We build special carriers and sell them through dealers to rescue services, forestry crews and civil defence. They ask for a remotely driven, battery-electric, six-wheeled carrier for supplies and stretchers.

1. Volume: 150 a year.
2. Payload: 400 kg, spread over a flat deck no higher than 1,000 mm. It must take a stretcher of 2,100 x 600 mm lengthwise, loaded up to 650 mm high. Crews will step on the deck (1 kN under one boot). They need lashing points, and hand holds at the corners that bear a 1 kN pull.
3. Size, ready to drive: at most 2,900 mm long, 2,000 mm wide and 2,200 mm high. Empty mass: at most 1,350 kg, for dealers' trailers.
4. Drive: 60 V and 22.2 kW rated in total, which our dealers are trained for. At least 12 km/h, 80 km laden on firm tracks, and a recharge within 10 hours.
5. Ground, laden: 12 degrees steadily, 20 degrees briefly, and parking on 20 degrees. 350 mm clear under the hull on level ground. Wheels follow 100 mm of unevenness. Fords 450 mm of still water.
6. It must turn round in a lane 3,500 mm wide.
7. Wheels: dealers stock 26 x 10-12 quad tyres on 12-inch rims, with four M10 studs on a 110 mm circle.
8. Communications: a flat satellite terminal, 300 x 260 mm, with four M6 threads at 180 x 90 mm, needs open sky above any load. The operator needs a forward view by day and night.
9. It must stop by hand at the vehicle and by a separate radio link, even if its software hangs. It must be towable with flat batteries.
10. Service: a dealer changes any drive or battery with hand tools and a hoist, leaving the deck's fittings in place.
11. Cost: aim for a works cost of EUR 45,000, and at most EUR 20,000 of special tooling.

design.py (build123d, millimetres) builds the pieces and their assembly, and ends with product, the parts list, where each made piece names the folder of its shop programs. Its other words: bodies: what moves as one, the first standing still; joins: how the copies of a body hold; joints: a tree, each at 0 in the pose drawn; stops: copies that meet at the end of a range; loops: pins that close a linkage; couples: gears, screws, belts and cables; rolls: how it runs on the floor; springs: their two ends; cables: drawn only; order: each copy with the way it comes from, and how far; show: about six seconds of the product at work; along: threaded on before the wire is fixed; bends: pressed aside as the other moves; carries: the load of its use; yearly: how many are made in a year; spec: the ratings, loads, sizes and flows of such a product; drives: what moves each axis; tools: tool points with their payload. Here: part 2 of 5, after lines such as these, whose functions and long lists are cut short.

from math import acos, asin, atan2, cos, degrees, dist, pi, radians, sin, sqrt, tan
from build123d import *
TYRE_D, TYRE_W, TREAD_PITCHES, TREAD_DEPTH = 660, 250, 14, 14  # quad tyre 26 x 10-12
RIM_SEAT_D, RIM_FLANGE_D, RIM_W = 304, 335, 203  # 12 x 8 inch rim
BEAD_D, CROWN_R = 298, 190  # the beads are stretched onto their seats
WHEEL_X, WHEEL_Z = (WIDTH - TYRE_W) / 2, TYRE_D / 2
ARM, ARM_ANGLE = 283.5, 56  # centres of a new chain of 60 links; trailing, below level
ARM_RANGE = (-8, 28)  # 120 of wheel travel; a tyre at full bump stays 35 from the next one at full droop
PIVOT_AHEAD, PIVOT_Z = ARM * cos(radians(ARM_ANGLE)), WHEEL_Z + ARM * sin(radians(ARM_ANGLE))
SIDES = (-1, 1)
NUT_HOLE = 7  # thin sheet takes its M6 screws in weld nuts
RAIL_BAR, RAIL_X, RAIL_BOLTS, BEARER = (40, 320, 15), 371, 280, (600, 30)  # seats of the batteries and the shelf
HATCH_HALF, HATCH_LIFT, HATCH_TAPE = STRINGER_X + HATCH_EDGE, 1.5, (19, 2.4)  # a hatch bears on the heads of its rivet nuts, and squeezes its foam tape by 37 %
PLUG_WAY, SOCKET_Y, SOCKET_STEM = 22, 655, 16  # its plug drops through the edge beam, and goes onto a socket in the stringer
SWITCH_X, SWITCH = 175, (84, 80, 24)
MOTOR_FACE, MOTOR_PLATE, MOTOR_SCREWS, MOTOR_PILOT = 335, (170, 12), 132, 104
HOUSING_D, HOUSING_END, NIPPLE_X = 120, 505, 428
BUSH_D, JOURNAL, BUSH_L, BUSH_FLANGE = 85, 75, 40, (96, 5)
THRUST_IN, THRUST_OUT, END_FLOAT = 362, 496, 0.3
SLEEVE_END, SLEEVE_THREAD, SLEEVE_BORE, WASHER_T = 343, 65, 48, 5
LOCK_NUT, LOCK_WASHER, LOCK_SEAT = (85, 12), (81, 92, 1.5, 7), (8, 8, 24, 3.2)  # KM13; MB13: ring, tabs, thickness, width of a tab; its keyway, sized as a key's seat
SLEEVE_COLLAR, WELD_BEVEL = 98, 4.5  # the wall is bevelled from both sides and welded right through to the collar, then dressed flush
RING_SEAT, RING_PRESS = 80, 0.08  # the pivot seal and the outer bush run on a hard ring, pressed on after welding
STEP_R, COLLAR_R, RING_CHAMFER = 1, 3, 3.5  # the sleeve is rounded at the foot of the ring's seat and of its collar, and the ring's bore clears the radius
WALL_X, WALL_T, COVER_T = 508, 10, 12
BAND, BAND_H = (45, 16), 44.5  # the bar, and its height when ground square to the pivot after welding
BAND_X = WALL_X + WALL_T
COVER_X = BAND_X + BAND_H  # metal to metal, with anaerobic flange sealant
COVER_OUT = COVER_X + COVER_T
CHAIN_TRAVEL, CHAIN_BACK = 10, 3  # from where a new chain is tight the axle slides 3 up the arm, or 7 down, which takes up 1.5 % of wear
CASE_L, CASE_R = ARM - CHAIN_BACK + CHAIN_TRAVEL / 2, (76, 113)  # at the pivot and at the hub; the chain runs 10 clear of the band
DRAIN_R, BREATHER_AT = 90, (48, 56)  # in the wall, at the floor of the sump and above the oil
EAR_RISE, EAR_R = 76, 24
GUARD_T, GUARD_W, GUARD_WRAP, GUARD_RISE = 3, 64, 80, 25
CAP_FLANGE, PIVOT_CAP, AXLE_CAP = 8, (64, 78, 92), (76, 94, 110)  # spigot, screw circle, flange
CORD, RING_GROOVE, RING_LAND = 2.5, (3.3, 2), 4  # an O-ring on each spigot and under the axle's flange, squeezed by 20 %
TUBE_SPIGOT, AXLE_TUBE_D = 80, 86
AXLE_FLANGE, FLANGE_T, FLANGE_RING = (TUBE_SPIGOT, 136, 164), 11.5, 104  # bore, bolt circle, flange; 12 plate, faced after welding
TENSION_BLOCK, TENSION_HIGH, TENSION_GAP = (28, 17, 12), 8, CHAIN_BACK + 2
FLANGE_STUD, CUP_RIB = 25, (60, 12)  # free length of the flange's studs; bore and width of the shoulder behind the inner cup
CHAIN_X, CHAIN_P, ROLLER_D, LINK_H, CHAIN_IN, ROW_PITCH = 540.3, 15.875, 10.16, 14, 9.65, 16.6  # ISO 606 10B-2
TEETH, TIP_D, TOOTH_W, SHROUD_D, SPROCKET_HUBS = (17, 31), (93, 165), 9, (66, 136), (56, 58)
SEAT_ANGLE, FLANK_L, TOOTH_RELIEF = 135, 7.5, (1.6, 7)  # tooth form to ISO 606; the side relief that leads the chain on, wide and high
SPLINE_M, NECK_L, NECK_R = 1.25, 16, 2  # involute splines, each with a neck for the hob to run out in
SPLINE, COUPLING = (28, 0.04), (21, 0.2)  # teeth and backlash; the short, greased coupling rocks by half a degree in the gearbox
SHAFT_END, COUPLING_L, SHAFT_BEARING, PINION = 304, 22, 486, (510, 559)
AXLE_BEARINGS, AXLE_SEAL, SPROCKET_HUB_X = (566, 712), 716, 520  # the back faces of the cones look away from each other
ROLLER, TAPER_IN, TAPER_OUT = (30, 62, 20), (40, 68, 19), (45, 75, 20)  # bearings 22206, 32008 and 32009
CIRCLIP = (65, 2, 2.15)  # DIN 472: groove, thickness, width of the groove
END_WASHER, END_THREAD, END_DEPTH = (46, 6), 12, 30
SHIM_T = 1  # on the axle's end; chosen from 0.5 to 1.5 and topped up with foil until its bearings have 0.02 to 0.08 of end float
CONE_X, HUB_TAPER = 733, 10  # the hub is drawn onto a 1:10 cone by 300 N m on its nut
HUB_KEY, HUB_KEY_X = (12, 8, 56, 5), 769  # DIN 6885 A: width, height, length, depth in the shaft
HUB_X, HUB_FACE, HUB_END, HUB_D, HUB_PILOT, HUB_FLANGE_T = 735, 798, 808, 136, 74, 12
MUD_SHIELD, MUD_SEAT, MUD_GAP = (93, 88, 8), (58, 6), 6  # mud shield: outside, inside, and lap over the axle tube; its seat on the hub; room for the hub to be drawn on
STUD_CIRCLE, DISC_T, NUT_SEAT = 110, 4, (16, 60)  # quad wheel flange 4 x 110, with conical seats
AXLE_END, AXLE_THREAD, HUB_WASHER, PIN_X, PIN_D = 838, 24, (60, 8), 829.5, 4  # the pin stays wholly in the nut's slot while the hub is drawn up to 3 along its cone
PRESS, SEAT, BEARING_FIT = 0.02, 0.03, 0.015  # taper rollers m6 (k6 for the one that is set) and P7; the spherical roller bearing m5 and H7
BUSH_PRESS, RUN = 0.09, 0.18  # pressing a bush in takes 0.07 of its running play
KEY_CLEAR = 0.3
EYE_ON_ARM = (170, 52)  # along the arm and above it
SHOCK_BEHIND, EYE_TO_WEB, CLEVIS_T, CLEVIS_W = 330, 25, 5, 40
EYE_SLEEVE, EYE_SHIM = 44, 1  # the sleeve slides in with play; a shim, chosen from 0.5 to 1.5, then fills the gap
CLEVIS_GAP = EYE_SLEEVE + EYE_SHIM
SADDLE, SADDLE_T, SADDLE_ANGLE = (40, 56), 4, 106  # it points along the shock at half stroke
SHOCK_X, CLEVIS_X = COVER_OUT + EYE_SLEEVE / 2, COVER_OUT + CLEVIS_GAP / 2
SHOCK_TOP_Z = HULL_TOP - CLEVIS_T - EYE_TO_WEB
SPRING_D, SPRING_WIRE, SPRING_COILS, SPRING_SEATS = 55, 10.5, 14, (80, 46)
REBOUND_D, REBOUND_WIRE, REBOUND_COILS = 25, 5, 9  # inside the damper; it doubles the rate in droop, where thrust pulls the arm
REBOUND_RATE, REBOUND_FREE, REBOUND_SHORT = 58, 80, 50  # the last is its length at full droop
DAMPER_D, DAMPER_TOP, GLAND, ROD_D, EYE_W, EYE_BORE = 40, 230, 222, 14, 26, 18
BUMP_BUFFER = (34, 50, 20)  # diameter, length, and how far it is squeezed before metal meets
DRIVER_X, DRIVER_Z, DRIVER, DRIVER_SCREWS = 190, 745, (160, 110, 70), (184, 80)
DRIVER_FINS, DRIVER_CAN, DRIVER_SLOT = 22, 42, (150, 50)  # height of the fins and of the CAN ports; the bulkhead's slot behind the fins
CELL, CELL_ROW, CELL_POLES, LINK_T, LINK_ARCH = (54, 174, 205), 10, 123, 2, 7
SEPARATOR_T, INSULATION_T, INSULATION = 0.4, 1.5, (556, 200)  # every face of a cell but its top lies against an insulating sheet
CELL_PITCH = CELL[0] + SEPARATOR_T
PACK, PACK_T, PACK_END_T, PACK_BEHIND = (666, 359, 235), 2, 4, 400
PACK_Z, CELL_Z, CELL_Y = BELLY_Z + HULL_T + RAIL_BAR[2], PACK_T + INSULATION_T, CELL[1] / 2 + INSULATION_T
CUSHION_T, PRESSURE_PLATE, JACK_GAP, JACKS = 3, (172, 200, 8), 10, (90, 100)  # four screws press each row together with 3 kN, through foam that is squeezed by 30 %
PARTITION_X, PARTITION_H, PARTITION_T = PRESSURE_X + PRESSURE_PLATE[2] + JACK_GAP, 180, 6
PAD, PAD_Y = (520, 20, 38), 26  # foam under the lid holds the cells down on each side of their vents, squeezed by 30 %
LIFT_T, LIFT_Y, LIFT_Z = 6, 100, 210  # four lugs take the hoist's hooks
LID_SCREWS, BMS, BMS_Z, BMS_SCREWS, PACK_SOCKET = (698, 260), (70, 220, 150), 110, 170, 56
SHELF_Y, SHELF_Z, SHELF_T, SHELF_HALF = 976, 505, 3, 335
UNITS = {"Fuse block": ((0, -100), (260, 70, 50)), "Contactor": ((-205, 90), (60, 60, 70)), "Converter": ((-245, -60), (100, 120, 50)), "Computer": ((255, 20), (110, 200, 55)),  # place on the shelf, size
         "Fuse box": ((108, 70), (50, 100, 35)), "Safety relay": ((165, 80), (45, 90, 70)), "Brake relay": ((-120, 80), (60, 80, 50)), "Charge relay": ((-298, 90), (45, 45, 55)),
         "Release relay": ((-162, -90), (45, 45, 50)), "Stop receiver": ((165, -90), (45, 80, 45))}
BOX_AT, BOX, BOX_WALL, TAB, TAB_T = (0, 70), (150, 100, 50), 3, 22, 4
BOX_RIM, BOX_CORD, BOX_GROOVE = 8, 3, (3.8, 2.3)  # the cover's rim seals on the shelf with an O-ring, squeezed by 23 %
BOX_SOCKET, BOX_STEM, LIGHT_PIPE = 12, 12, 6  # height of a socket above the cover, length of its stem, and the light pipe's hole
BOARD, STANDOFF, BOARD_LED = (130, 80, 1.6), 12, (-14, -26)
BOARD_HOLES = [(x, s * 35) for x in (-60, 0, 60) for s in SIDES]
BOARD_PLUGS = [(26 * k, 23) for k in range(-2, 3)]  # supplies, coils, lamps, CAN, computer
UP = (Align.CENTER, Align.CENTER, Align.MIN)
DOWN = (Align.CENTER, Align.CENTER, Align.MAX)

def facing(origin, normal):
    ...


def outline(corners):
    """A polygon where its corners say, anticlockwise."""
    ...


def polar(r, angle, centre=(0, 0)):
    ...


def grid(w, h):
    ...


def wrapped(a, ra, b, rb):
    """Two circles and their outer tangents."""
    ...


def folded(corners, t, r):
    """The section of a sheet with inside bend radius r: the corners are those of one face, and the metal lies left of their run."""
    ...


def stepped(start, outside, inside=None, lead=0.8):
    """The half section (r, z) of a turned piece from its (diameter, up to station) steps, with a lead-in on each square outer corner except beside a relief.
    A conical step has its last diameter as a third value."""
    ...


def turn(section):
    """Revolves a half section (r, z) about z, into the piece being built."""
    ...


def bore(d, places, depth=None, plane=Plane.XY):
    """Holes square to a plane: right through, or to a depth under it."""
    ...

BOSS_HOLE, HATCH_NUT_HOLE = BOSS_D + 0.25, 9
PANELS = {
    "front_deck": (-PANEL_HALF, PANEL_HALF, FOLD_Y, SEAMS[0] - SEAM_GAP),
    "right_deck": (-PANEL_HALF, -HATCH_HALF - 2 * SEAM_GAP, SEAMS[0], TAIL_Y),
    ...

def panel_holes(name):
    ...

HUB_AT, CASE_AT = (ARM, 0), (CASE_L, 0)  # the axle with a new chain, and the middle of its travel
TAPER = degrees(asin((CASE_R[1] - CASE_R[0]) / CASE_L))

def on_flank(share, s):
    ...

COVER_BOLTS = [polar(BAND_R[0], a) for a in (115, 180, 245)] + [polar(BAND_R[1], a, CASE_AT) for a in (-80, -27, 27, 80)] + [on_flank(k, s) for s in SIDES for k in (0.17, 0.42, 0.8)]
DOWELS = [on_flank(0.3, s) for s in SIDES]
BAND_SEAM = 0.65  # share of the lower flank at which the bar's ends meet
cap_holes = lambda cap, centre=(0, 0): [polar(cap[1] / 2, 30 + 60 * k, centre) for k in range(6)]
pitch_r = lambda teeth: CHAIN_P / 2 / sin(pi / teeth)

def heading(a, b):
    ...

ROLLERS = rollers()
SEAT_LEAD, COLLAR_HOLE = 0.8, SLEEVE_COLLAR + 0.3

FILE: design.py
DRAIN_AT = polar(DRAIN_R, ARM_ANGLE - 90, CASE_AT)


def plate_seat(d, centre, t, lead=SEAT_LEAD):
    """A bore through a plate, with a lead-in or a weld bevel from each side."""
    r = d / 2
    section = [(0, 0), (r + lead, 0), (r, lead), (r, t - lead), (r + lead, t), (0, t)]
    revolve(Pos(*centre) * (Plane.XZ * outline(section)), Axis((*centre, 0), (0, 0, 1)), mode=Mode.SUBTRACT)


def make_arm_wall():
    with BuildPart() as part:
        extrude(wrapped((0, 0), CASE_R[0], CASE_AT, CASE_R[1]), WALL_T)
        plate_seat(COLLAR_HOLE, (0, 0), WALL_T, WELD_BEVEL)
        plate_seat(AXLE_CAP[0], CASE_AT, WALL_T)
        bore(6, cap_holes(AXLE_CAP, CASE_AT))
        bore(10, [DRAIN_AT, BREATHER_AT])
    return part.part


BAND_FACES = {1: Plane.XY.offset(BAND_H), -1: Plane(origin=(0, 0, 0), x_dir=(1, 0, 0), z_dir=(0, 0, -1))}
SEAM_W, BOLT_DEPTH, DOWEL_DEPTH = 0.4, 20, 12


def arm_band(s):
    """Flat bar bent to the outline of the case; its blind holes open outward."""
    with BuildPart() as part:
        with BuildSketch():
            add(wrapped((0, 0), CASE_R[0], CASE_AT, CASE_R[1]))
            add(wrapped((0, 0), CASE_R[0] - BAND[1], CASE_AT, CASE_R[1] - BAND[1]), mode=Mode.SUBTRACT)
            with Locations(on_flank(BAND_SEAM, -1)):
                Rectangle(SEAM_W, 2 * BAND[1], rotation=-TAPER, mode=Mode.SUBTRACT)  # the ends are welded shut before the face is ground; drawn open
        extrude(amount=BAND_H)
        bore(8, [(x, s * y) for x, y in COVER_BOLTS], BOLT_DEPTH, BAND_FACES[s])
        bore(8, [(x, s * y) for x, y in DOWELS], DOWEL_DEPTH, BAND_FACES[s])
        with Locations([BAND_FACES[s].location * Pos(x, s * y, -DOWEL_DEPTH) for x, y in DOWELS]):
            Cone(0, 4, 4 / tan(radians(59)), align=DOWN, mode=Mode.SUBTRACT)  # drill point
    return part.part


def make_right_arm_band():
    return arm_band(-1)


def make_left_arm_band():
    return arm_band(1)


EAR_AT = polar(EAR_RISE, 90 + ARM_ANGLE)
FLANGE_STUDS, FLANGE_JACKS = cap_holes(AXLE_FLANGE, CASE_AT), [(s * AXLE_FLANGE[1] / 2, 0) for s in SIDES]


def make_arm_cover():
    with BuildPart() as part:
        with BuildSketch():
            add(wrapped((0, 0), CASE_R[0] - 0.5, CASE_AT, CASE_R[1] - 0.5))
            add(wrapped((0, 0), CASE_R[0] - 3, EAR_AT, EAR_R))
            with Locations(CASE_AT):
                SlotCenterToCenter(CHAIN_TRAVEL, TUBE_SPIGOT + 0.4, mode=Mode.SUBTRACT)  # guides the axle tube
        extrude(amount=COVER_T)
        plate_seat(PIVOT_CAP[0], (0, 0), COVER_T)
        bore(10, FLANGE_STUDS)
        bore(6, cap_holes(PIVOT_CAP))
        bore(9, COVER_BOLTS)
        bore(8, DOWELS)
        bore(12, [EYE_ON_ARM])
        bore(13, [polar(EAR_RISE + 8, 90 + ARM_ANGLE)])
    return part.part


def make_shock_saddle():
    """Bridges the shock's lower eye, so that its bolt is held at both ends."""
    length, half = SADDLE[0], SADDLE[1] / 2
    with BuildPart() as part:
        extrude(Plane.YZ * folded([(-half, 0), (-half, CLEVIS_GAP), (half, CLEVIS_GAP), (half, 0)], SADDLE_T, SADDLE_T), length / 2, both=True)
        bore(12.5, [(0, 0)])
    return part.part


def make_axle_flange():
    """Carries the axle tube, and with it both wheel bearings. To tension the chain its nuts are slackened; the tension screw pushes it down the arm until
    the chain is just tight, and is backed off by one flat. That is 0.2, and lets the slack strand bow by 8. The studs stay sealed in the cover, and the wheel stays on."""
    with BuildPart() as part:
        with BuildSketch():
            Circle(AXLE_FLANGE[2] / 2)
            with Locations(cap_holes(AXLE_FLANGE)):
                SlotCenterToCenter(CHAIN_TRAVEL, 11, mode=Mode.SUBTRACT)
        extrude(amount=FLANGE_T)
        bore(TUBE_SPIGOT + 0.3, [(0, 0)])
        bore(8, FLANGE_JACKS)  # tapped, for two screws that lift it off the cover
        with BuildSketch():
            Circle((FLANGE_RING + CORD + RING_GROOVE[0]) / 2)
            Circle((FLANGE_RING + CORD - RING_GROOVE[0]) / 2, mode=Mode.SUBTRACT)
        extrude(amount=RING_GROOVE[1], mode=Mode.SUBTRACT)
    return part.part


def make_tension_block():
    """Stands on the cover along its x; the screw runs along z."""
    with BuildPart() as part:
        with BuildSketch() as sketch:
            with Locations((0, -TENSION_HIGH)):
                Rectangle(*TENSION_BLOCK[:2], align=(Align.CENTER, Align.MIN))
            fillet(sketch.vertices().group_by(Axis.Y)[-1], 5)
        extrude(amount=TENSION_BLOCK[2])
        bore(8, [(0, 0)])
    return part.part


def washer(d, t):
    with BuildPart() as part:
        Cylinder(d / 2, t, align=UP)
        bore(END_THREAD + 0.5, [(0, 0)])
    return part.part


def make_end_washer():
    return washer(*END_WASHER)


def make_axle_shim():
    return washer(neck_d(SPLINE), SHIM_T)


GUARD_CORNER = polar(CASE_R[1] / cos(radians(GUARD_WRAP / 2)), GUARD_WRAP / 2 - 90 - TAPER, CASE_AT)
GUARD_PATH = [polar(CASE_R[1] * tan(radians(GUARD_WRAP / 2)) + 12, GUARD_WRAP - TAPER, GUARD_CORNER), GUARD_CORNER, polar(GUARD_RISE, 180 - TAPER, polar(CASE_R[0], -90 - TAPER))]


def make_arm_guard():
    """Takes the knocks on the leading edge of the case."""
    with BuildPart() as part:
        extrude(folded(GUARD_PATH, GUARD_T, CASE_R[1]), GUARD_W)
    return part.part


def make_clevis():
    """The bolt runs along z; the web lies toward -x."""
    half, r = CLEVIS_GAP / 2, CLEVIS_W / 2
    with BuildPart() as part:
        extrude(Plane.XZ * folded([(r, -half), (-EYE_TO_WEB, -half), (-EYE_TO_WEB, half), (r, half)], CLEVIS_T, CLEVIS_T), r, both=True)
        with BuildSketch():
            Circle(r)
            Rectangle(2 * EYE_TO_WEB, CLEVIS_W, align=(Align.MAX, Align.CENTER))
        extrude(amount=CLEVIS_GAP, both=True, mode=Mode.INTERSECT)
        bore(12.5, [(0, 0)])
    return part.part


PIVOT_SEAL, SHAFT_SEAL, HUB_SEAL = (90, 110, 8), (ROLLER[0], 52, 7), (55, 80, 8)
BUSH_IN, BUSH_OUT = THRUST_IN + END_FLOAT, THRUST_OUT
SEAL_TRACK, BEARING_SEAT = SHAFT_SEAL[0] - 0.1, ROLLER[0] + BEARING_FIT  # the bearing slides over the one onto the other
WASHER_X = THRUST_IN - WASHER_T
SHAFT_COLLAR, SHAFT_TIP, SLEEVE_TIP = SHAFT_BEARING + ROLLER[2], PINION[1] - 1, BAND_X
LOCK_X, LOCK_SEAT_X = WASHER_X - LOCK_WASHER[2], THRUST_IN - 0.5 - LOCK_SEAT[2] / 2
AXLE_X, AXLE_CAP_X, PIVOT_CAP_X = SPROCKET_HUB_X + SHIM_T, WALL_X - 26, COVER_OUT + 22
FLANGE_OUT, TUBE_END = COVER_OUT + FLANGE_T, AXLE_SEAL + HUB_SEAL[2] + 2
MUD_X, MUD_END = TUBE_END - MUD_SHIELD[2], HUB_X + MUD_SEAT[1]
CUP_SHOULDERS = AXLE_BEARINGS[0] + TAPER_IN[2], AXLE_BEARINGS[1] - TAPER_OUT[2]
TEETH_X = [CHAIN_X + (row * ROW_PITCH + side * TOOTH_W) / 2 for row in SIDES for side in SIDES]
RING_X = (COVER_X + RING_LAND, BAND_X - RING_LAND - RING_GROOVE[0])
spigot = lambda d, groove, to: [(d - 0.15, groove), (d - 2 * RING_GROOVE[1], groove + RING_GROOVE[0]), (d - 0.15, to)]
tooth_row = lambda d, start, end: [(d - 2 * TOOTH_RELIEF[1], start + TOOTH_RELIEF[0], d), (d, end - TOOTH_RELIEF[0]), (d, end, d - 2 * TOOTH_RELIEF[1])]
duplex = lambda k: [*tooth_row(TIP_D[k], *TEETH_X[:2]), (SHROUD_D[k], TEETH_X[2]), *tooth_row(TIP_D[k], *TEETH_X[2:])]
tip_d, bore_d = lambda spline: SPLINE_M * (spline[0] + 2), lambda spline: SPLINE_M * (spline[0] - 2)
neck_d = lambda spline: int(2 * SPLINE_M * (spline[0] - 2.5)) / 2
cone_d = lambda x: TAPER_OUT[0] - (x - CONE_X) / HUB_TAPER
# Hobbed splines: kind, first and last station
SPLINES = {"drive_shaft": [(COUPLING, SHAFT_END, SHAFT_END + COUPLING_L), (SPLINE, PINION[0] + NECK_L, SHAFT_TIP)], "axle": [(SPLINE, AXLE_X, AXLE_BEARINGS[0] + 0.5 - NECK_L)]}
SLEEVE_FILLETS = {(JOURNAL - RUN, THRUST_OUT + 1): STEP_R, (RING_SEAT + RING_PRESS, WALL_X): COLLAR_R}  # by the diameter and station of the corner
# Turned pieces: first station, then (diameter, up to station) outside and inside
TURNED = {
    "pivot_housing": (MOTOR_FACE, [(HOUSING_D, HOUSING_END)], [(MOTOR_PILOT, BUSH_IN + BUSH_FLANGE[1]), (BUSH_D, BUSH_OUT - BUSH_FLANGE[1]), (PIVOT_SEAL[1], HOUSING_END)]),
    "pivot_bush": (0, [(BUSH_FLANGE[0], BUSH_FLANGE[1]), (BUSH_D + BUSH_PRESS, BUSH_L)], [(JOURNAL, BUSH_L)]),
    "thrust_washer": (WASHER_X, [(BUSH_FLANGE[0], THRUST_IN)], [(SLEEVE_THREAD + 0.3, THRUST_IN)]),
    "pivot_sleeve": (SLEEVE_END, [(SLEEVE_THREAD, THRUST_IN - 6), (SLEEVE_THREAD - 3, THRUST_IN - 2), (SLEEVE_THREAD, THRUST_IN), (JOURNAL - RUN, THRUST_OUT + 1), (RING_SEAT + RING_PRESS, WALL_X), (SLEEVE_COLLAR, SLEEVE_TIP)],
                     [(SHAFT_SEAL[1], SLEEVE_END + SHAFT_SEAL[2]), (SLEEVE_BORE, SHAFT_BEARING - 3), (ROLLER[1] - 7, SHAFT_BEARING), (ROLLER[1] + BEARING_FIT, SLEEVE_TIP)]),
    "seal_ring": (THRUST_OUT, [(PIVOT_SEAL[0], WALL_X)], [(RING_SEAT, WALL_X - RING_CHAMFER), (RING_SEAT, WALL_X, RING_SEAT + 2 * RING_CHAMFER)]),
    "drive_shaft": (SHAFT_END, [(tip_d(COUPLING), SHAFT_END + COUPLING_L), (neck_d(COUPLING), SHAFT_END + COUPLING_L + NECK_L), (SEAL_TRACK, SHAFT_BEARING - 4),
                                (SEAL_TRACK, SHAFT_BEARING - 2, BEARING_SEAT), (BEARING_SEAT, SHAFT_COLLAR), (42, PINION[0]), (neck_d(SPLINE), PINION[0] + NECK_L), (tip_d(SPLINE), SHAFT_TIP)]),
    "pivot_cap": (COVER_X, [*spigot(PIVOT_CAP[0], RING_X[0], COVER_OUT), (PIVOT_CAP[2], COVER_OUT + CAP_FLANGE), (PIVOT_CAP[0], PIVOT_CAP_X - 7), (40, PIVOT_CAP_X)], [(PIVOT_CAP[0] - 12, PIVOT_CAP_X - 13), (10, PIVOT_CAP_X)]),
    "axle_cap": (AXLE_CAP_X, [(40, AXLE_CAP_X + 8), (AXLE_CAP[0], WALL_X - CAP_FLANGE), (AXLE_CAP[2], WALL_X), *spigot(AXLE_CAP[0], RING_X[1], BAND_X)], [(10, AXLE_CAP_X + 13), (AXLE_CAP[0] - 12, BAND_X)]),
    "axle_tube": (COVER_X, [(TUBE_SPIGOT, FLANGE_OUT), (AXLE_TUBE_D, TUBE_END)],
                  [(TAPER_IN[1] - SEAT, CUP_SHOULDERS[0]), (CUP_RIB[0], CUP_SHOULDERS[0] + CUP_RIB[1]), (TAPER_OUT[1] - 8, CUP_SHOULDERS[1]), (TAPER_OUT[1] - SEAT, AXLE_SEAL), (HUB_SEAL[1], TUBE_END)]),
    "axle": (AXLE_X, [(tip_d(SPLINE), SPLINES["axle"][0][2]), (neck_d(SPLINE), AXLE_BEARINGS[0] + 0.5), (TAPER_IN[0] + PRESS / 2, CUP_SHOULDERS[0] + 1), (TAPER_IN[0] + 2, CUP_SHOULDERS[1] - 2), (TAPER_OUT[0] + PRESS, AXLE_BEARINGS[1]),
                      (HUB_SEAL[0], TUBE_END + 1), (HUB_SEAL[0], CONE_X, TAPER_OUT[0]), (TAPER_OUT[0], HUB_END - 3, cone_d(HUB_END - 3)), (AXLE_THREAD - 2.4, HUB_END + 2), (AXLE_THREAD, AXLE_END)]),
    "mud_shield": (MUD_X, [(MUD_SHIELD[0], HUB_X), (MUD_SEAT[0] + 8, MUD_END)], [(MUD_SHIELD[1], TUBE_END + MUD_GAP), (MUD_SEAT[0], MUD_END)]),
    "hub": (HUB_X, [(MUD_SEAT[0] + RING_PRESS, MUD_END), (64, HUB_FACE - HUB_FLANGE_T), (HUB_D, HUB_FACE), (HUB_PILOT, HUB_END)], [(cone_d(HUB_X), HUB_END, cone_d(HUB_END))]),
    "drive_sprocket": (PINION[0], [(SPROCKET_HUBS[0], TEETH_X[0]), *duplex(0), (SPROCKET_HUBS[0], PINION[1])], [(bore_d(SPLINE), PINION[1])]),
    "sprocket_hub": (SPROCKET_HUB_X, [(SPROCKET_HUBS[1] - 0.1, TEETH_X[3]), (SPROCKET_HUBS[1] + 8, PINION[1]), (TAPER_IN[0] + 12, AXLE_BEARINGS[0])], [(bore_d(SPLINE), AXLE_BEARINGS[0])]),
}
HUB_SEAT = cone_d(HUB_KEY_X)
STUDS = [polar(STUD_CIRCLE / 2, 45 + 90 * k) for k in range(4)]


def plain_turned(name):
    with BuildPart() as part:
        turn(stepped(*TURNED[name]))
    return part.part


def spline_flanks(spline, way):
    """Root, pitch point and tip of each 20 degree flank, anticlockwise. The shaft (way -1) has the backlash taken off its teeth; the bore (way 1) has none."""
    teeth, pitch = spline[0], SPLINE_M * spline[0] / 2
    base, thickness = pitch * cos(radians(20)), pi * SPLINE_M / 2 - spline[1] * (way < 0)
    involute = lambda r: sqrt((r / base) ** 2 - 1) - acos(base / r) if r > base else 0
    half = lambda r: degrees(thickness / 2 / pitch + involute(pitch) - involute(r))
    radii = [pitch + k * 1.25 * SPLINE_M for k in (-1, 0, 1)]
    return [[polar(r, 360 * k / teeth + s * half(r)) for r in radii[::-s]] for k in range(teeth) for s in SIDES]


def toothed(spline, way):
    flanks = spline_flanks(spline, way)
    with BuildSketch() as sketch:
        with BuildLine():
            for flank, following in zip(flanks, flanks[1:] + flanks[:1]):
                ThreePointArc(*flank)
                Line(flank[-1], following[0])
        make_face()
    return sketch.sketch


def splined_bore(spline, low, high):
    extrude(Plane.XY.offset(low) * toothed(spline, 1), high - low, dir=(0, 0, 1), mode=Mode.SUBTRACT)


def splined_shaft(name, tapped_end):
    """A turned shaft with rounded necks, hobbed splines, and the thread of the end screw in its inner (-1) or outer (1) end."""
    start, length = TURNED[name][0], TURNED[name][1][-1][1] - TURNED[name][0]
    with BuildPart() as part:
        turn(stepped(*TURNED[name]))
        fillet([e for e in part.edges().filter_by(GeomType.CIRCLE) if any(abs(2 * e.radius - neck_d(spline)) < 0.01 for spline, _, _ in SPLINES[name])], NECK_R)
        for spline, low, high in SPLINES[name]:
            with BuildSketch() as gaps:
                Circle(tip_d(spline) / 2 + 1)
                add(toothed(spline, -1), mode=Mode.SUBTRACT)
            extrude(Plane.XY.offset(low - start - NECK_R) * gaps.sketch, high - low + 2 * NECK_R, dir=(0, 0, 1), mode=Mode.SUBTRACT)
        bore(END_THREAD, [(0, 0)], END_DEPTH, facing((0, 0, length * (tapped_end > 0)), (0, 0, tapped_end)))
    return part.part


def key_plane(d, key, z):
    """The floor of a key's seat, facing +x."""
    return Plane(origin=(d / 2 - key[3], 0, z), x_dir=(0, 0, 1), z_dir=(1, 0, 0))


def key_seat(d, key, z):
    with BuildSketch() as sketch:
        SlotOverall(key[2], key[0])
    extrude(key_plane(d, key, z) * sketch.sketch, key[1], mode=Mode.SUBTRACT)


def keyway_to(d, key):
    return d / 2 + key[1] - key[3] + KEY_CLEAR


def keyway(d, key):
    Box(keyway_to(d, key), key[0], 1000, align=(Align.MIN, Align.CENTER, Align.CENTER), mode=Mode.SUBTRACT)


NIPPLE = Plane(origin=(HOUSING_D / 2, 0, NIPPLE_X - MOTOR_FACE), x_dir=(0, 0, 1), z_dir=(1, 0, 0))


def make_pivot_housing():
    with BuildPart() as part:
        turn(stepped(*TURNED["pivot_housing"]))
        bore(6, [(0, 0)], HOUSING_D / 2, NIPPLE)  # leads grease in between the bushes
    return part.part


def make_pivot_bush():
    return plain_turned("pivot_bush")


def make_thrust_washer():
    return plain_turned("thrust_washer")


def make_pivot_sleeve():
    with BuildPart() as part:
        turn(stepped(*TURNED["pivot_sleeve"]))
        for (d, station), radius in SLEEVE_FILLETS.items():
            fillet([e for e in part.edges().filter_by(GeomType.CIRCLE) if dist((2 * e.radius, SLEEVE_END + e.arc_center.Z), (d, station)) < 0.01], radius)
        with Locations((0, 0, SHAFT_COLLAR - SLEEVE_END)):
            Cylinder(CIRCLIP[0] / 2, CIRCLIP[2], align=UP, mode=Mode.SUBTRACT)
        key_seat(SLEEVE_THREAD, LOCK_SEAT, LOCK_SEAT_X - SLEEVE_END)
    return part.part


def make_seal_ring():
    return plain_turned("seal_ring")


def make_mud_shield():
    """Turns with the hub and laps over the axle tube; the room in it is packed with grease, which keeps grit from the seal."""
    return plain_turned("mud_shield")


def make_axle_tube():
    return plain_turned("axle_tube")


def make_drive_shaft():
    """Hangs between a self-aligning bearing and the loose spline in the gearbox, so that neither has to be in line with the arm."""
    return splined_shaft("drive_shaft", 1)


def make_axle():
    shaft = splined_shaft("axle", -1)
    with BuildPart() as part:
        add(shaft)
        key_seat(HUB_SEAT, HUB_KEY, HUB_KEY_X - AXLE_X)
        bore(PIN_D, [(0, PIN_X - AXLE_X)], plane=Plane.YZ)
    return part.part


def make_pivot_cap():
    with BuildPart() as part:
        turn(stepped(*TURNED["pivot_cap"]))
        bore(6.6, cap_holes(PIVOT_CAP))
    return part.part


def make_axle_cap():
    with BuildPart() as part:
        turn(stepped(*TURNED["axle_cap"]))
        bore(6.6, cap_holes(AXLE_CAP))
    return part.part


def make_hub():
    with BuildPart() as part:
        turn(stepped(*TURNED["hub"]))
        keyway(HUB_SEAT, HUB_KEY)
        bore(10, STUDS)
    return part.part


def tooth_gap(teeth):
    """Three arcs (start, middle, end) from tip to tip, to ISO 606: the roller's seat, and the two flanks that run into it."""
    r, root, flank_r = pitch_r(teeth), ROLLER_D / 2 + 0.1, 0.14 * ROLLER_D * (teeth + 2)
    seat_end = 180 - (SEAT_ANGLE - 90 / teeth) / 2
    centre = polar(root + flank_r, seat_end, (r, 0))
    flank = [polar(flank_r, seat_end + 180 + degrees(along / flank_r), centre) for along in (FLANK_L, FLANK_L / 2, 0)]
    other = [(x, -y) for x, y in flank[::-1]]
    return [flank, [flank[-1], (r - root, 0), other[0]], other]


def cut_teeth(teeth, z):
    arcs = tooth_gap(teeth)
    with BuildSketch() as gap:
        with BuildLine():
            for arc in arcs:
                ThreePointArc(*arc)
            Line(arcs[-1][-1], arcs[0][0])
        make_face()
    extrude([(Pos(0, 0, z - 1) * Rot(0, 0, 360 * k / teeth) * gap.sketch).face() for k in range(teeth)], ROW_PITCH + TOOTH_W + 2, dir=(0, 0, 1), mode=Mode.SUBTRACT)


def make_drive_sprocket():
    with BuildPart() as part:
        turn(stepped(*TURNED["drive_sprocket"]))
        cut_teeth(TEETH[0], TEETH_X[0] - PINION[0])
        splined_bore(SPLINE, 0, PINION[1] - PINION[0])
    return part.part


def make_sprocket_hub():
    with BuildPart() as part:
        turn(stepped(*TURNED["sprocket_hub"]))
        splined_bore(SPLINE, 0, AXLE_BEARINGS[0] - SPROCKET_HUB_X)
    return part.part


# Battery cases, shelf and board

def make_battery_tray():
    half = PACK[1] / 2
    with BuildPart() as part:
        extrude(Plane.YZ * folded([(-half, PACK[2]), (-half, 0), (half, 0), (half, PACK[2])], PACK_T, PACK_T), PACK[0] / 2, both=True)
    return part.part


LID_HOLES = [(LID_SCREWS[0] / 2, s * LID_SCREWS[1] / 2) for s in SIDES]


def battery_end(socket):
    x = PACK[0] / 2
    with BuildPart() as part:
        extrude(Plane.XZ * folded([(LID_SCREWS[0] / 2 + 11, PACK[2]), (x, PACK[2]), (x, 0), (RAIL_X + 14, 0)], PACK_END_T, PACK_END_T), PACK[1] / 2, both=True)
        bore(9, [(RAIL_X, k * RAIL_BOLTS / 2) for k in (-1, 0, 1)])
        bore(NUT_HOLE, LID_HOLES, 2 * PACK_END_T, Plane.XY.offset(PACK[2]))
        if socket:
            bore(PACK_SOCKET + 1, [(0, BMS_Z)], plane=Plane.YZ)
            bore(6.6, [(s * BMS_SCREWS / 2, BMS_Z) for s in SIDES], plane=Plane.YZ)
    return part.part


def make_battery_back():
    return battery_end(False)


def make_battery_front():
    return battery_end(True)


def make_battery_lid():
    half = PACK[1] / 2 + 2.5
    with BuildPart() as part:
        extrude(Plane.YZ * folded([(-half, -18), (-half, 0), (half, 0), (half, -18)], PACK_T, PACK_T), LID_SCREWS[0] / 2 + 11, both=True)
        bore(6.6, grid(*LID_SCREWS))
    return part.part


JACK_HOLES = [(s * CELL_Y + y, PRESSURE_PLATE[1] / 2 + z) for s in SIDES for y, z in grid(*JACKS)]


def make_battery_partition():
    half = PACK[1] / 2 - PACK_T
    with BuildPart() as part:
        with BuildSketch() as sketch:
            Rectangle(2 * half, PARTITION_H, align=(Align.CENTER, Align.MIN))
            chamfer(sketch.vertices(), 5)
        extrude(amount=PARTITION_T)
        bore(8, JACK_HOLES)
    return part.part


def flat_sheet(w, h, t):
    with BuildPart() as part:
        with BuildSketch():
            RectangleRounded(w, h, 3, align=(Align.CENTER, Align.MIN))
        extrude(amount=t)
    return part.part


def make_pressure_plate():
    return flat_sheet(*PRESSURE_PLATE)


def make_floor_liner():
    return flat_sheet(INSULATION[0], 2 * CELL_Y + CELL[1], INSULATION_T)


def make_side_liner():
    return flat_sheet(*INSULATION, INSULATION_T)


def make_battery_lug():
    """Stands out from the end of a case, past the lid."""
    with BuildPart() as part:
        with BuildSketch() as sketch:
            add(outline([(0, -45), (58, -14), (58, 16), (0, 16)]))
            fillet(sketch.vertices().group_by(Axis.X)[-1], 14)
        extrude(amount=LIFT_T)
        bore(16, [(41, 0)])
    return part.part


LINK_HOLES = [(s * CELL_PITCH / 2, 0) for s in SIDES]


def make_cell_link():
    """Soft copper; its arch gives as the cells breathe, and its slots take their spread in thickness."""
    half = [(CELL_PITCH / 2 + 12, 0), (8 + LINK_ARCH, 0), (8, LINK_ARCH)]
    with BuildPart() as part:
        extrude(Plane.XZ * folded([(-x, z) for x, z in half] + half[::-1], LINK_T, LINK_T), 12, both=True)
        with BuildSketch():
            with Locations(LINK_HOLES):
                SlotCenterToCenter(1.5, 6.6)
        extrude(amount=LINK_T, mode=Mode.SUBTRACT)
    return part.part


def tab_holes(size):
    return [(0, s * (size[1] + TAB) / 2) for s in SIDES]


shifted = lambda places, by: [(x + by[0], y + by[1]) for x, y in places]
BOX_HOLES = [(x, y) for x in (-60, 0, 60) for _, y in tab_holes(BOX)]
SHELF_HOLES = [p for at, size in UNITS.values() for p in shifted(tab_holes(size), at)] + shifted(BOX_HOLES, BOX_AT)

STANDOFFS = shifted(BOARD_HOLES, BOX_AT)


def make_shelf():
    foot, high = RAIL_X + 16, SHELF_Z - PACK_Z - SHELF_T
    with BuildPart() as part:
        extrude(Plane.XZ * folded([(-foot, 0), (-SHELF_HALF, 0), (-SHELF_HALF, high), (SHELF_HALF, high), (SHELF_HALF, 0), (foot, 0)], SHELF_T, SHELF_T), RAIL_BAR[1] / 2, both=True)
        bore(9, [*grid(2 * RAIL_X, RAIL_BOLTS), (-RAIL_X, 0), (RAIL_X, 0)])
        bore(NUT_HOLE, SHELF_HOLES)
        bore(4.2, STANDOFFS)
    return part.part


def box_outline(grown):
    """The inside of the board's cover, grown all round."""
    with BuildSketch() as sketch:
        RectangleRounded(BOX[0] + 2 * (grown - BOX_WALL), BOX[1] + 2 * (grown - BOX_WALL), 5 + grown)
    return sketch.sketch


def make_board_cover():
    """Shut all round: the leads come in by sealed sockets, and the running light shows through a light pipe."""
    with BuildPart() as part:
        extrude(box_outline(BOX_WALL), BOX[2])
        extrude(box_outline(BOX_RIM), BOX_RIM)
        with BuildSketch():
            RectangleRounded(BOX[0] + 2 * (BOX_RIM - BOX_WALL), BOX[1] + 2 * TAB, 6)
        extrude(amount=TAB_T)
        extrude(box_outline(0), BOX[2] - BOX_WALL, mode=Mode.SUBTRACT)
        with BuildSketch():
            add(box_outline((BOX_RIM + BOX_GROOVE[0]) / 2))
            add(box_outline((BOX_RIM - BOX_GROOVE[0]) / 2), mode=Mode.SUBTRACT)
        extrude(amount=BOX_GROOVE[1], mode=Mode.SUBTRACT)
        bore(6.6, BOX_HOLES)
        bore(SOCKET_STEM + 0.5, BOARD_PLUGS)
        bore(LIGHT_PIPE, [BOARD_LED])
    return part.part


def make_control_board():
    with BuildPart() as part:
        Box(*BOARD, align=UP)
        bore(3.2, BOARD_HOLES)
    return part.part


# Bought: screws and nuts

HEXAGONS = {6: (10, 4, 5.2), 8: (13, 5.3, 6.8), 10: (16, 6.4, 8.4), 12: (18, 7.5, 10.8), 16: (24, 10, 14.8), 24: (36, 15, 11)}  # across flats, head, nut


def hexagon(flats, height, z=0):
    with BuildSketch() as sketch:
        RegularPolygon(flats / 2, 6, major_radius=False)
    extrude(Plane.XY.offset(z) * sketch.sketch, height)


def shank(d, length):
    return [(d / 2, 0), (d / 2, 0.6 - length), (d / 2 - 0.6, -length), (0, -length)]


def socket(flats, top, depth):
    with BuildSketch() as sketch:
        RegularPolygon(flats / 2, 6, major_radius=False)
    extrude(Plane.XY.offset(top) * sketch.sketch, -depth, mode=Mode.SUBTRACT)


def hex_bolt(d, length):
    with BuildPart() as part:
        turn([(0, 0), *shank(d, length)])
        hexagon(*HEXAGONS[d][:2])
    return part.part


def cap_screw(d, length):
    r = {4: 3.5, 6: 5, 8: 6.5, 10: 8}[d]
    with BuildPart() as part:
        turn([(0, d), (0.9 * r, d), (r, 0.9 * d), (r, 0), *shank(d, length)])
        socket(0.8 * d, d, 0.55 * d)
    return part.part


def button_screw(d, length):
    r, h = {3: 2.85, 4: 3.8, 6: 5.25, 8: 7}[d], 0.55 * d
    with BuildPart() as part:
        turn([(0, h), (0.42 * r, h), (0.9 * r, 0.4 * h), (r, 0.15 * h), (r, 0), *shank(d, length)])
        socket(0.6 * d, h, 0.6 * h)
    return part.part


def nut(d, collar=0, height=None):
    flats, _, plain = HEXAGONS[d]
    with BuildPart() as part:
        hexagon(flats, height or plain)
        if collar:
            turn([(0, plain), (0.47 * flats, plain), (0.4 * flats, plain + collar), (0, plain + collar)])
        bore(d, [(0, 0)])
    return part.part


seat_r = lambda z: NUT_SEAT[0] / 2 + z * tan(radians(NUT_SEAT[1] / 2))


def make_wheel_nut():
    """The face of the wheel's disc is at z = 0."""
    with BuildPart() as part:
        turn([(0, -3), (seat_r(-3), -3), (seat_r(0.8), 0.8), (0, 0.8)])
        hexagon(17, 12, 0.8)
        bore(10, [(0, 0)])
    return part.part


def square_nut(d, flats, height):
    with BuildPart() as part:
        Box(flats, flats, height, align=UP)
        bore(d, [(0, 0)])
    return part.part


def round_part(outside, inside=None, lead=0.5, start=0):
    with BuildPart() as part:
        turn([(r, z + start) for r, z in stepped(start, outside, inside, lead)])
    return part.part


def make_hatch_nut():
    return round_part([(HATCH_NUT_HOLE, 0), (13, HATCH_LIFT)], [(0, -16), (6, -5), (6.6, HATCH_LIFT)], 0.3, -18)


def make_grease_nipple():
    with BuildPart() as part:
        turn([(0, 10), (2, 10), (3.25, 8), (2.2, 5.5), (2.2, 0), *shank(6, 5.5)])
        hexagon(7, 3)
    return part.part


def make_castle_nut():
    with BuildPart() as part:
        hexagon(*HEXAGONS[AXLE_THREAD][::2])
        Cylinder(17, 19, align=UP)
        with Locations((0, 0, HEXAGONS[AXLE_THREAD][2])), PolarLocations(0, 3, angular_range=180):
            Box(40, 5.5, 10, align=UP, mode=Mode.SUBTRACT)
        bore(AXLE_THREAD, [(0, 0)])
    return part.part


def make_spring_pin():
    with BuildPart() as part:
        Cylinder(PIN_D / 2, 36)
        Cylinder(PIN_D / 2 - 0.8, 36, mode=Mode.SUBTRACT)
        Box(PIN_D, 0.6, 36, align=(Align.MIN, Align.CENTER, Align.CENTER), mode=Mode.SUBTRACT)
    return part.part


def slotted_nut(d, outside, width):
    with BuildPart() as part:
        turn(stepped(0, [(outside, width)], [(d, width)], 0.5))
        with PolarLocations(outside / 2, 4):
            Box(outside / 14, outside / 11, 3 * width, mode=Mode.SUBTRACT)
    return part.part


def make_lock_washer():
    """Its inner tab lies in the sleeve's keyway; one outer tab is bent into a slot of the nut once that is tight. The others are drawn flat"""
    ring, tips, t, tab = LOCK_WASHER
    with BuildPart() as part:
        with BuildSketch():
            Circle(ring / 2)
            with PolarLocations(tips / 2 - 4, 18, 360 / 19, 360 * 18 / 19):
                Rectangle(8, tab)
            Circle(SLEEVE_THREAD / 2 + 0.1, mode=Mode.SUBTRACT)
            with Locations((SLEEVE_THREAD / 2, 0)):
                Rectangle(2 * (LOCK_SEAT[3] - 0.2), tab)
        extrude(amount=t)
        with Locations((ring / 2, 0)):
            Box(t, tab, (tips - ring) / 2, align=UP)
    return part.part


def make_breather():
    with BuildPart() as part:
        add(hex_bolt(10, WALL_T))
        turn([(0, 6), (7, 6), (7, 10), (5, 12), (0, 12)])
    return part.part


def parallel_key(key):
    with BuildPart() as part:
        with BuildSketch():
            SlotOverall(key[2], key[0])
        extrude(amount=key[1])
    return part.part


# Bought: bearings, seals, chain drive

def roller_rings():
    """Inner ring with its two rows of rollers, and outer ring; the spherical race between them is drawn straight"""
    d, outside, w = ROLLER
    return round_part([(43, 1.5), (53, w - 1.5), (43, w)], [(d, w)], 1), round_part([(outside, w)], [(53.6, w)], 1)


def make_circlip():
    r = CIRCLIP[0] / 2
    with BuildPart() as part:
        with BuildSketch():
            Circle(r)
            with Locations((1, 0)):
                Circle(r - 4.4, mode=Mode.SUBTRACT)
            with Locations([polar(r - 3.5, s * 22) for s in SIDES]):
                Circle(3.2)
                Circle(1.25, mode=Mode.SUBTRACT)
            Rectangle(2 * r, 16, align=(Align.MIN, Align.CENTER), mode=Mode.SUBTRACT)
        extrude(amount=CIRCLIP[1])
    return part.part


def taper_rings(d, outside, w):
    """Cone with its rollers, and cup; the cone's back face is at z = 0."""
    wide, narrow = outside / 2 - 2, outside / 2 - 5.5
    with BuildPart() as cone:
        turn([(d / 2, 1), (d / 2 + 1, 0), (narrow, 0), (wide - 0.2, 4), (narrow - 0.2, w), (d / 2 + 1, w), (d / 2, w - 1)])
    with BuildPart() as cup:
        turn([(wide, 4), (outside / 2, 4), (outside / 2, w - 1), (outside / 2 - 1, w), (narrow, w)])
    return cone.part, cup.part


def lip_seal(d, outside, w):
    r, rim = d / 2, outside / 2 + 0.15  # its rubber jacket is 0.3 over the bore
    with BuildPart() as part:
        turn([(r + 2, 0), (rim - 0.6, 0), (rim, 0.6), (rim, w - 0.6), (rim - 0.6, w), (rim - 2, w), (rim - 2, 2), (r + 3, 2), (r + 3, w - 1), (r + 1, w - 1), (r - 0.3, w - 2.5), (r + 1, 3), (r - 0.3, 1)])
    return part.part


def o_ring(d):
    with BuildPart() as part:
        Torus((d + CORD) / 2, CORD / 2)
    return part.part


def make_cover_ring():
    path = box_outline(BOX_RIM / 2).wire()
    with BuildPart() as part:
        with BuildSketch(facing(path @ 0, path % 0)):
            Circle(BOX_CORD / 2)
        sweep(path=path)
    return part.part


def hatch_tape(name):
    """Stuck round the underside of a hatch, and punched for the heads of its rivet nuts."""
    right, left, front, rear = PANELS[name]
    with BuildPart() as part:
        with BuildSketch():
            with Locations((0, (front + rear) / 2)):
                Rectangle(left - right, rear - front)
                Rectangle(left - right - 2 * HATCH_TAPE[0], rear - front - 2 * HATCH_TAPE[0], mode=Mode.SUBTRACT)
        extrude(amount=-HATCH_TAPE[1])
        bore(13, [place for _, place in panel_holes(name)])
    return part.part


def make_axle_sprocket():
    with BuildPart() as part:
        turn(stepped(TEETH_X[0], duplex(1), [(SPROCKET_HUBS[1], TEETH_X[3])]))
        cut_teeth(TEETH[1], 0)
    return part.part


def make_chain():
    links, plate, row = list(zip(ROLLERS, ROLLERS[1:] + ROLLERS[:1])), 1.7, ROW_PITCH / 2
    near, far = row - CHAIN_IN / 2, row + CHAIN_IN / 2
    layers = [[(near - plate, near), (far, far + plate), (-near, plate - near), (-far - plate, -far)], [(plate - near, near - plate), (far + plate, far + 2 * plate), (-far - 2 * plate, -far - plate)]]
    with BuildPart() as part:
        for layer, r in enumerate((LINK_H / 2, LINK_H / 2 - 0.5)):
            faces = [wrapped(a, r, b, r) for a, b in links[layer::2]]
            for low, high in layers[layer]:
                extrude([(Plane.XY.offset(low) * f).face() for f in faces], high - low, dir=(0, 0, 1))
        with Locations(ROLLERS):
            Cylinder(ROLLER_D / 2, 2 * (far + 2 * plate + 1))
    return part.part


# Bought: wheel

def make_rim():
    seat, flange, w, disc = RIM_SEAT_D / 2, RIM_FLANGE_D / 2, RIM_W / 2, HUB_FACE - WHEEL_X
    barrel = [(flange, w + 11), (flange, w + 4), (flange - 5, w), (seat, w), (seat, w - 26), (seat - 9, w - 32), (seat - 9, w - 46), (seat - 22, w - 54)]
    hollow = [(flange - 3, w + 11), (flange - 6, w + 4), (seat, w + 3), (seat - 3, w), (seat - 3, w - 24), (seat - 12, w - 30), (seat - 12, w - 44), (seat - 25, w - 52)]
    centre = [(seat - 25, disc - 8), (seat - 40, disc - 10), (seat - 74, disc + DISC_T), (HUB_PILOT / 2 + 0.2, disc + DISC_T), (HUB_PILOT / 2 + 0.2, disc), (seat - 75, disc), (seat - 41, disc - 14), (seat - 25, disc - 12)]
    flipped = lambda points: [(r, -z) for r, z in points]
    with BuildPart() as part:
        turn(barrel[::-1] + hollow + centre + flipped(hollow[::-1]) + flipped(barrel))
        bore(11, STUDS)
        with Locations([(x, y, disc) for x, y in STUDS]):
            Cone(seat_r(-DISC_T), seat_r(0), DISC_T, align=UP, mode=Mode.SUBTRACT)
        with Locations(Pos(seat - 24, 0, disc + 8) * Rot(0, -55, 0)):
            Cylinder(4, 26, align=UP)  # valve
    return part.part


def tyre_section(inset=0):
    """The carcass from bead to bead, inset by its wall: crown, shoulder and sidewall are tangent arcs."""
    r, half = TYRE_D / 2 - TREAD_DEPTH - inset, TYRE_W / 2 - 3 - inset
    flipped = lambda p: (p[0], -p[1])
    bead = [(RIM_FLANGE_D / 2 + 1, RIM_W / 2 - inset), (BEAD_D / 2 - inset, RIM_W / 2 - inset)]
    edge, shoulder = polar(CROWN_R - inset, 20, (r - CROWN_R + inset, 0)), (232, half)
    with BuildSketch(Plane.XZ) as sketch:
        with BuildLine():
            crown = ThreePointArc(flipped(edge), (r, 0), edge)
            for end, way, side in ((1, 1, lambda p: p), (0, -1, flipped)):
                turning = TangentArc(crown @ end, side(shoulder), tangent=(crown % end) * way)
                TangentArc(turning @ 1, side(bead[0]), tangent=turning % 1)
            Polyline(*bead, *map(flipped, bead[::-1]))
        make_face()
    return sketch.sketch


LUG_TOPS = [(0, 24), (-11, 66), (-29, 98), (-58, 119), (-84, 125)]  # below the tread's diameter, and from its middle
CHEVRON = [(-37, -20), (-24, -29), (0, 21), (28, -14), (39, -4), (6, 46), (-7, 46)]
LONG_LUG = [(4, 50), (18, 55), (4, 88), (-2, 135), (-22, 135), (-14, 82)]
SHORT_LUG = [(2, 72), (14, 77), (4, 92), (0, 135), (-19, 135), (-13, 88)]


def make_tyre():
    step, lugs = 360 / TREAD_PITCHES, []
    tops = [(TYRE_D / 2 + r, z) for r, z in LUG_TOPS]
    with BuildPart() as envelope:
        turn(tops + [(r, -z) for r, z in tops[::-1]])
    for s, turned in ((1, 0), (-1, step / 2)):
        for corners, phase in ((CHEVRON, 0), (LONG_LUG, step / 2), (SHORT_LUG, 0)):
            with BuildPart() as lug:
                extrude(Plane.YZ.offset(250) * outline([(s * u, s * w) for u, w in corners]), 85)
                add(envelope.part, rotation=(0, 0, 180), mode=Mode.INTERSECT)
            lugs += [lug.part.transformed(rotate=(0, 0, turned + phase + k * step)) for k in range(TREAD_PITCHES)]
    with BuildPart() as part:
        revolve(tyre_section(), Axis.Z)
        add(lugs, clean=False)
        revolve(tyre_section(inset=9), Axis.Z, mode=Mode.SUBTRACT, clean=False)
    return part.part


def make_hub_cap():
    r = HUB_PILOT / 2
    with BuildPart() as part:
        turn([(r - 0.8, 0), (r + 3, 0), (r + 3, 22), (r - 2, 36), (r - 12, 42), (0, 42), (0, 39), (r - 13, 39), (r - 4.5, 34), (r - 0.8, 21)])
    return part.part


# Bought: coil-over shock, along z from its lower eye; its bolts run along x

def arm_plane(x, pivot, z_dir=1, lift=0):
    return Plane(origin=(x, pivot, PIVOT_Z), x_dir=(0, cos(radians(ARM_ANGLE - lift)), -sin(radians(ARM_ANGLE - lift))), z_dir=(z_dir, 0, 0))


def shock_eyes(s, pivot, lift=0):
    return arm_plane(s * SHOCK_X, pivot, lift=lift).from_local_coords(EYE_ON_ARM), Vector(s * SHOCK_X, pivot + SHOCK_BEHIND, SHOCK_TOP_Z)


def shock_lean(lift):
    low, high = shock_eyes(1, 0, lift)
    return heading((low.Y, low.Z), (high.Y, high.Z)) - lift


SHOCK_L, SHOCK_LONG, SHOCK_SHORT = (dist(*map(tuple, shock_eyes(1, 0, lift))) for lift in (0, *ARM_RANGE))
SHOCK_SWING = [round(shock_lean(lift) - shock_lean(0) + s) for s, lift in zip(SIDES, ARM_RANGE[::-1])]  # against the arm


def shock_eye(z):
    with Locations(Pos(0, 0, z) * Rot(0, 90, 0)):
        Cylinder(16, EYE_W)
        Cylinder(EYE_BORE / 2, EYE_W, mode=Mode.SUBTRACT)


def make_shock_sleeve():
    """The bolt clamps it, and the eye turns on it."""
    cheek, half = EYE_SLEEVE / 2, EYE_W / 2 + 0.1
    return round_part([(22, -half), (EYE_BORE - 0.08, half), (22, cheek)], [(12.1, cheek)], 0.3, -cheek)


def make_shock_body():
    seat = SPRING_SEATS[0]
    with BuildPart() as part:
        turn([(r, z + 10) for r, z in stepped(10, [(20, 30), (DAMPER_D, seat - 16), (58, seat - 7), (66, seat), (SPRING_D - SPRING_WIRE - 0.5, seat + 8), (DAMPER_D, DAMPER_TOP)], [(0, 38), (DAMPER_D - 6, GLAND), (ROD_D + 0.06, DAMPER_TOP)])])
        shock_eye(0)
    return part.part


# Where the rod meets the gland at full droop, and the top of the damper at full bump
REBOUND_STOP, BUMP_STOP = GLAND - (SHOCK_LONG - SHOCK_L), DAMPER_TOP + SHOCK_L - SHOCK_SHORT
PISTON_TOP, CUP_FLOOR = REBOUND_STOP - REBOUND_SHORT, BUMP_STOP + BUMP_BUFFER[1] - BUMP_BUFFER[2]


def make_shock_rod():
    """With piston, stop collar, the cup of the bump buffer, spring cap and upper eye."""
    foot, seat = PISTON_TOP - 14, SHOCK_L - SPRING_SEATS[1]
    with BuildPart() as part:
        turn([(r, z + foot) for r, z in stepped(foot, [(DAMPER_D - 6.06, PISTON_TOP), (ROD_D + 4, REBOUND_STOP), (ROD_D, BUMP_STOP), (SPRING_D - SPRING_WIRE - 2, seat), (66, seat + 8), (20, SHOCK_L - 10)])])
        with BuildSketch(Plane.XY.offset(BUMP_STOP)):
            Circle(BUMP_BUFFER[0] / 2 + 1)
            Circle(ROD_D / 2, mode=Mode.SUBTRACT)
        extrude(amount=CUP_FLOOR - BUMP_STOP, mode=Mode.SUBTRACT)
        shock_eye(SHOCK_L)
    return part.part


def make_bump_buffer():
    """Cellular polyurethane; it adds 4 kN to the spring over the last 20 of the stroke."""
    return round_part([(BUMP_BUFFER[0], CUP_FLOOR)], [(ROD_D - 0.4, CUP_FLOOR)], 3, CUP_FLOOR - BUMP_BUFFER[1])


def coil_spring(d, wire, coils, length):
    rise = length - wire
    with BuildPart() as part:
        with BuildLine() as coil:
            Helix(rise / coils, rise, d / 2, center=(0, 0, wire / 2))
        with BuildSketch(facing(coil.line @ 0, coil.line % 0)):
            Circle(wire / 2)
        sweep(is_frenet=True)
    return part.part


def make_shock_spring():
    return coil_spring(SPRING_D, SPRING_WIRE, SPRING_COILS, SHOCK_L - sum(SPRING_SEATS))


def make_rebound_spring():
    """Sits on the piston, round the stop collar, and bears on the gland."""
    return coil_spring(REBOUND_D, REBOUND_WIRE, REBOUND_COILS, GLAND - PISTON_TOP)


# Bought: gearmotor, by stations

GEARBOX_X, MOTOR_X, BRAKE_X, MOTOR_D = 245, 95, 40, 146
FIN_D, FIN_ROOT, FIN_T, FIN_PITCH, FINS = 164, 132, 2.5, 8, 15
STATOR_D, SHIELD_T, MOTOR_BEARING = 122, 8, (20, 47, 14)  # bearings 6204
PHASE_GLAND, SIGNAL_GLAND, COIL_GLAND = (DRIVER_X, FIN_D / 2 + 12), (62, 72), (83, 72)  # station, radius; all point along x


def make_gearbox_housing():
    with BuildPart() as part:
        turn([(r, z + GEARBOX_X) for r, z in stepped(GEARBOX_X, [(124, MOTOR_FACE), (MOTOR_PILOT - 0.4, MOTOR_FACE + 4)], [(100.1, GEARBOX_X + 52), (45.1, MOTOR_FACE + 4)])])
        with BuildSketch(Plane.XY.offset(MOTOR_FACE - 12)):
            RectangleRounded(MOTOR_SCREWS + 26, MOTOR_SCREWS + 26, 12)
            Circle(50, mode=Mode.SUBTRACT)
        extrude(amount=12)
        bore(11, grid(MOTOR_SCREWS, MOTOR_SCREWS))
    return part.part


def make_gearbox_output():
    """Planet carrier of the second stage, with a splined hollow shaft."""
    start, floor, end = GEARBOX_X + 0.1, SHAFT_END - 4, MOTOR_FACE + 3
    with BuildPart() as part:
        turn([(r, z + start) for r, z in stepped(start, [(100, GEARBOX_X + 51.9), (45, end)], [(20.2, GEARBOX_X + 30), (0, floor), (bore_d(COUPLING), end)])])
        splined_bore(COUPLING, floor, end)
    return part.part


def make_motor_shield():
    """Seats a ball bearing, which is drawn as one ring"""
    return round_part([(MOTOR_D, SHIELD_T), (STATOR_D, MOTOR_BEARING[2])], [(MOTOR_BEARING[1], MOTOR_BEARING[2])])


def make_motor_sensor_board():
    """Three Hall sensors round the magnet on the rotor's end."""
    with BuildPart() as part:
        Cylinder(34, 1.6, align=UP)
        with PolarLocations(14, 3):
            Box(3, 4, 6, align=UP)
        with Locations((27, 0)):
            Box(6, 16, 7, align=UP)
    return part.part


def make_motor_housing():
    """Case with the phase gland; its ring fins of 0.28 m2 lie along the stream of air."""
    start, end = MOTOR_X + SHIELD_T, GEARBOX_X - SHIELD_T
    with BuildPart() as part:
        with Locations([(0, 0, (start + end) / 2 + FIN_PITCH * (k - FINS // 2)) for k in range(FINS)]):
            Cylinder(FIN_D / 2, FIN_T)
        bore(STATOR_D, [(0, 0)])
        turn([(r, z + start) for r, z in stepped(start, [(MOTOR_D, start + 6), (FIN_ROOT, end - 6), (MOTOR_D, end)], [(STATOR_D, end)])])
        with Locations(Pos(FIN_ROOT / 2 - 3, 0, PHASE_GLAND[0]) * Rot(0, 90, 0)):
            Cylinder(14, PHASE_GLAND[1] - FIN_ROOT / 2 + 3, align=UP)
    return part.part


def make_motor_stator():
    return round_part([(112, MOTOR_X + 36), (STATOR_D, GEARBOX_X - 36), (112, GEARBOX_X - 18)], [(76, GEARBOX_X - 18)], 3, MOTOR_X + 18)


def make_motor_rotor():
    """Brake disc, magnet rotor and sun pinion on one shaft."""
    return round_part([(20, BRAKE_X + 34), (96, BRAKE_X + 44), (20, MOTOR_X + 14.1), (28, MOTOR_X + 36), (75, GEARBOX_X - 36), (28, GEARBOX_X - 14.1), (20, GEARBOX_X + 29)], None, 0.5, BRAKE_X + 8)


def make_motor_brake():
    """Spring-applied brake; its rear cover houses the sensor board."""
    with BuildPart() as part:
        turn([(r, z + BRAKE_X) for r, z in stepped(BRAKE_X, [(80, BRAKE_X + 8), (120, MOTOR_X)], [(0, BRAKE_X + 6), (72, BRAKE_X + 16), (22, BRAKE_X + 33.7), (100, BRAKE_X + 44.3), (22, MOTOR_X)])])
        with Locations([Pos(55, 0, station) * Rot(0, 90, 0) for station, _ in (SIGNAL_GLAND, COIL_GLAND)]):
            Cylinder(8, SIGNAL_GLAND[1] - 55, align=UP)
    return part.part


# Bought: electrics

PLUG_L = 8
DRIVER_PLUGS = {"power": (0, 35), "signal": (0, 0), "phases": (0, -35)}


def make_motor_controller():
    """Stands on its fins over a slot of the bulkhead: the air enters between them, and leaves above and below."""
    w, h, d = DRIVER
    with BuildPart() as part:
        with Locations((0, 0, DRIVER_FINS)):
            Box(w, h, d - PLUG_L - DRIVER_FINS, align=UP)
        with GridLocations((w - 2) / 20, 0, 21, 1):
            Box(2, h, DRIVER_FINS, align=UP)
        with GridLocations(w + 20, 0, 2, 1):
            Box(20, h, 6, align=UP)
        with Locations([(*place, DRIVER_FINS) for place in DRIVER_PLUGS.values()]):
            Cylinder(12, d - DRIVER_FINS, align=UP)
        with Locations((0, 0, DRIVER_CAN)):
            Cylinder(7, w + 2 * PLUG_L, rotation=(0, 90, 0))  # CAN in and out
        bore(6.6, grid(*DRIVER_SCREWS))
    return part.part


POLES, POLE_H = [(0, s * CELL_POLES / 2) for s in SIDES], CELL[2] + 3


def make_cell():
    with BuildPart() as part:
        Box(*CELL, align=UP)
        fillet(part.edges().filter_by(Axis.Z), 3)
        with Locations(POLES):
            Cylinder(8, POLE_H, align=UP)
        bore(6, POLES, 9, Plane.XY.offset(POLE_H))
    return part.part


LUG_REACH = 24


def make_pole_lug():
    with BuildPart() as part:
        extrude(wrapped((0, 0), 9, (LUG_REACH - 12, 0), 12), LINK_T)
        bore(6.6, [(0, 0)])
    return part.part


def make_cell_pad():
    with BuildPart() as part:
        Box(*PAD, align=DOWN)
    return part.part


PACK_PLUG_L, PACK_THREAD = 20, (48, 1.5, 12)  # diameter, pitch, length


def make_battery_manager():
    """Its socket opens along z, behind a hole in the end of the case."""
    with BuildPart() as part:
        Box(BMS[1], BMS[2], BMS[0], align=DOWN)
        bore(PACK_THREAD[0], [(0, 0)], PACK_THREAD[2] + 2)
        bore(6, [(s * BMS_SCREWS / 2, 0) for s in SIDES], 12)
    return part.part


def shelf_unit(size, plugs):
    with BuildPart() as part:
        with BuildSketch():
            RectangleRounded(*size[:2], 6)
        extrude(amount=size[2])
        Box(30, size[1] + 2 * TAB, TAB_T, align=UP)
        with Locations(plugs):
            Cylinder(7, size[2] + PLUG_L, align=UP)
        bore(6.6, tab_holes(size))
    return part.part


UNIT_PLUGS = {
    "Fuse block": [(s * x, -18) for s in SIDES for x in (60, 85, 110)] + [(x, 18) for x in (-110, -80, -50, 110, -20, 10, 40)],
    "Contactor": [(-16, 12), (16, 12), (-14, -16), (14, -16)],
    "Converter": [(0, -40), (0, 40)],
    "Computer": [(-30, 75), (30, 75), (-30, -75), (30, -75), (30, 0)],
    "Fuse box": [(x, y) for y in (-36, -12, 12, 36) for x in (-12, 12)],
    "Safety relay": [(x, y) for y in (-33, -11, 11, 33) for x in (-11, 11)],
    "Brake relay": [(-15, -26), (15, -26), (15, 26), (15, 0), (-15, 26)],
    "Charge relay": [(11, -11), (11, 11), (-11, 0)],
    "Release relay": grid(22, 22),
    "Stop receiver": grid(22, 50),
}


def make_arch_switch():
    return shelf_unit(SWITCH, [(0, 0)])


STEM_L = 24
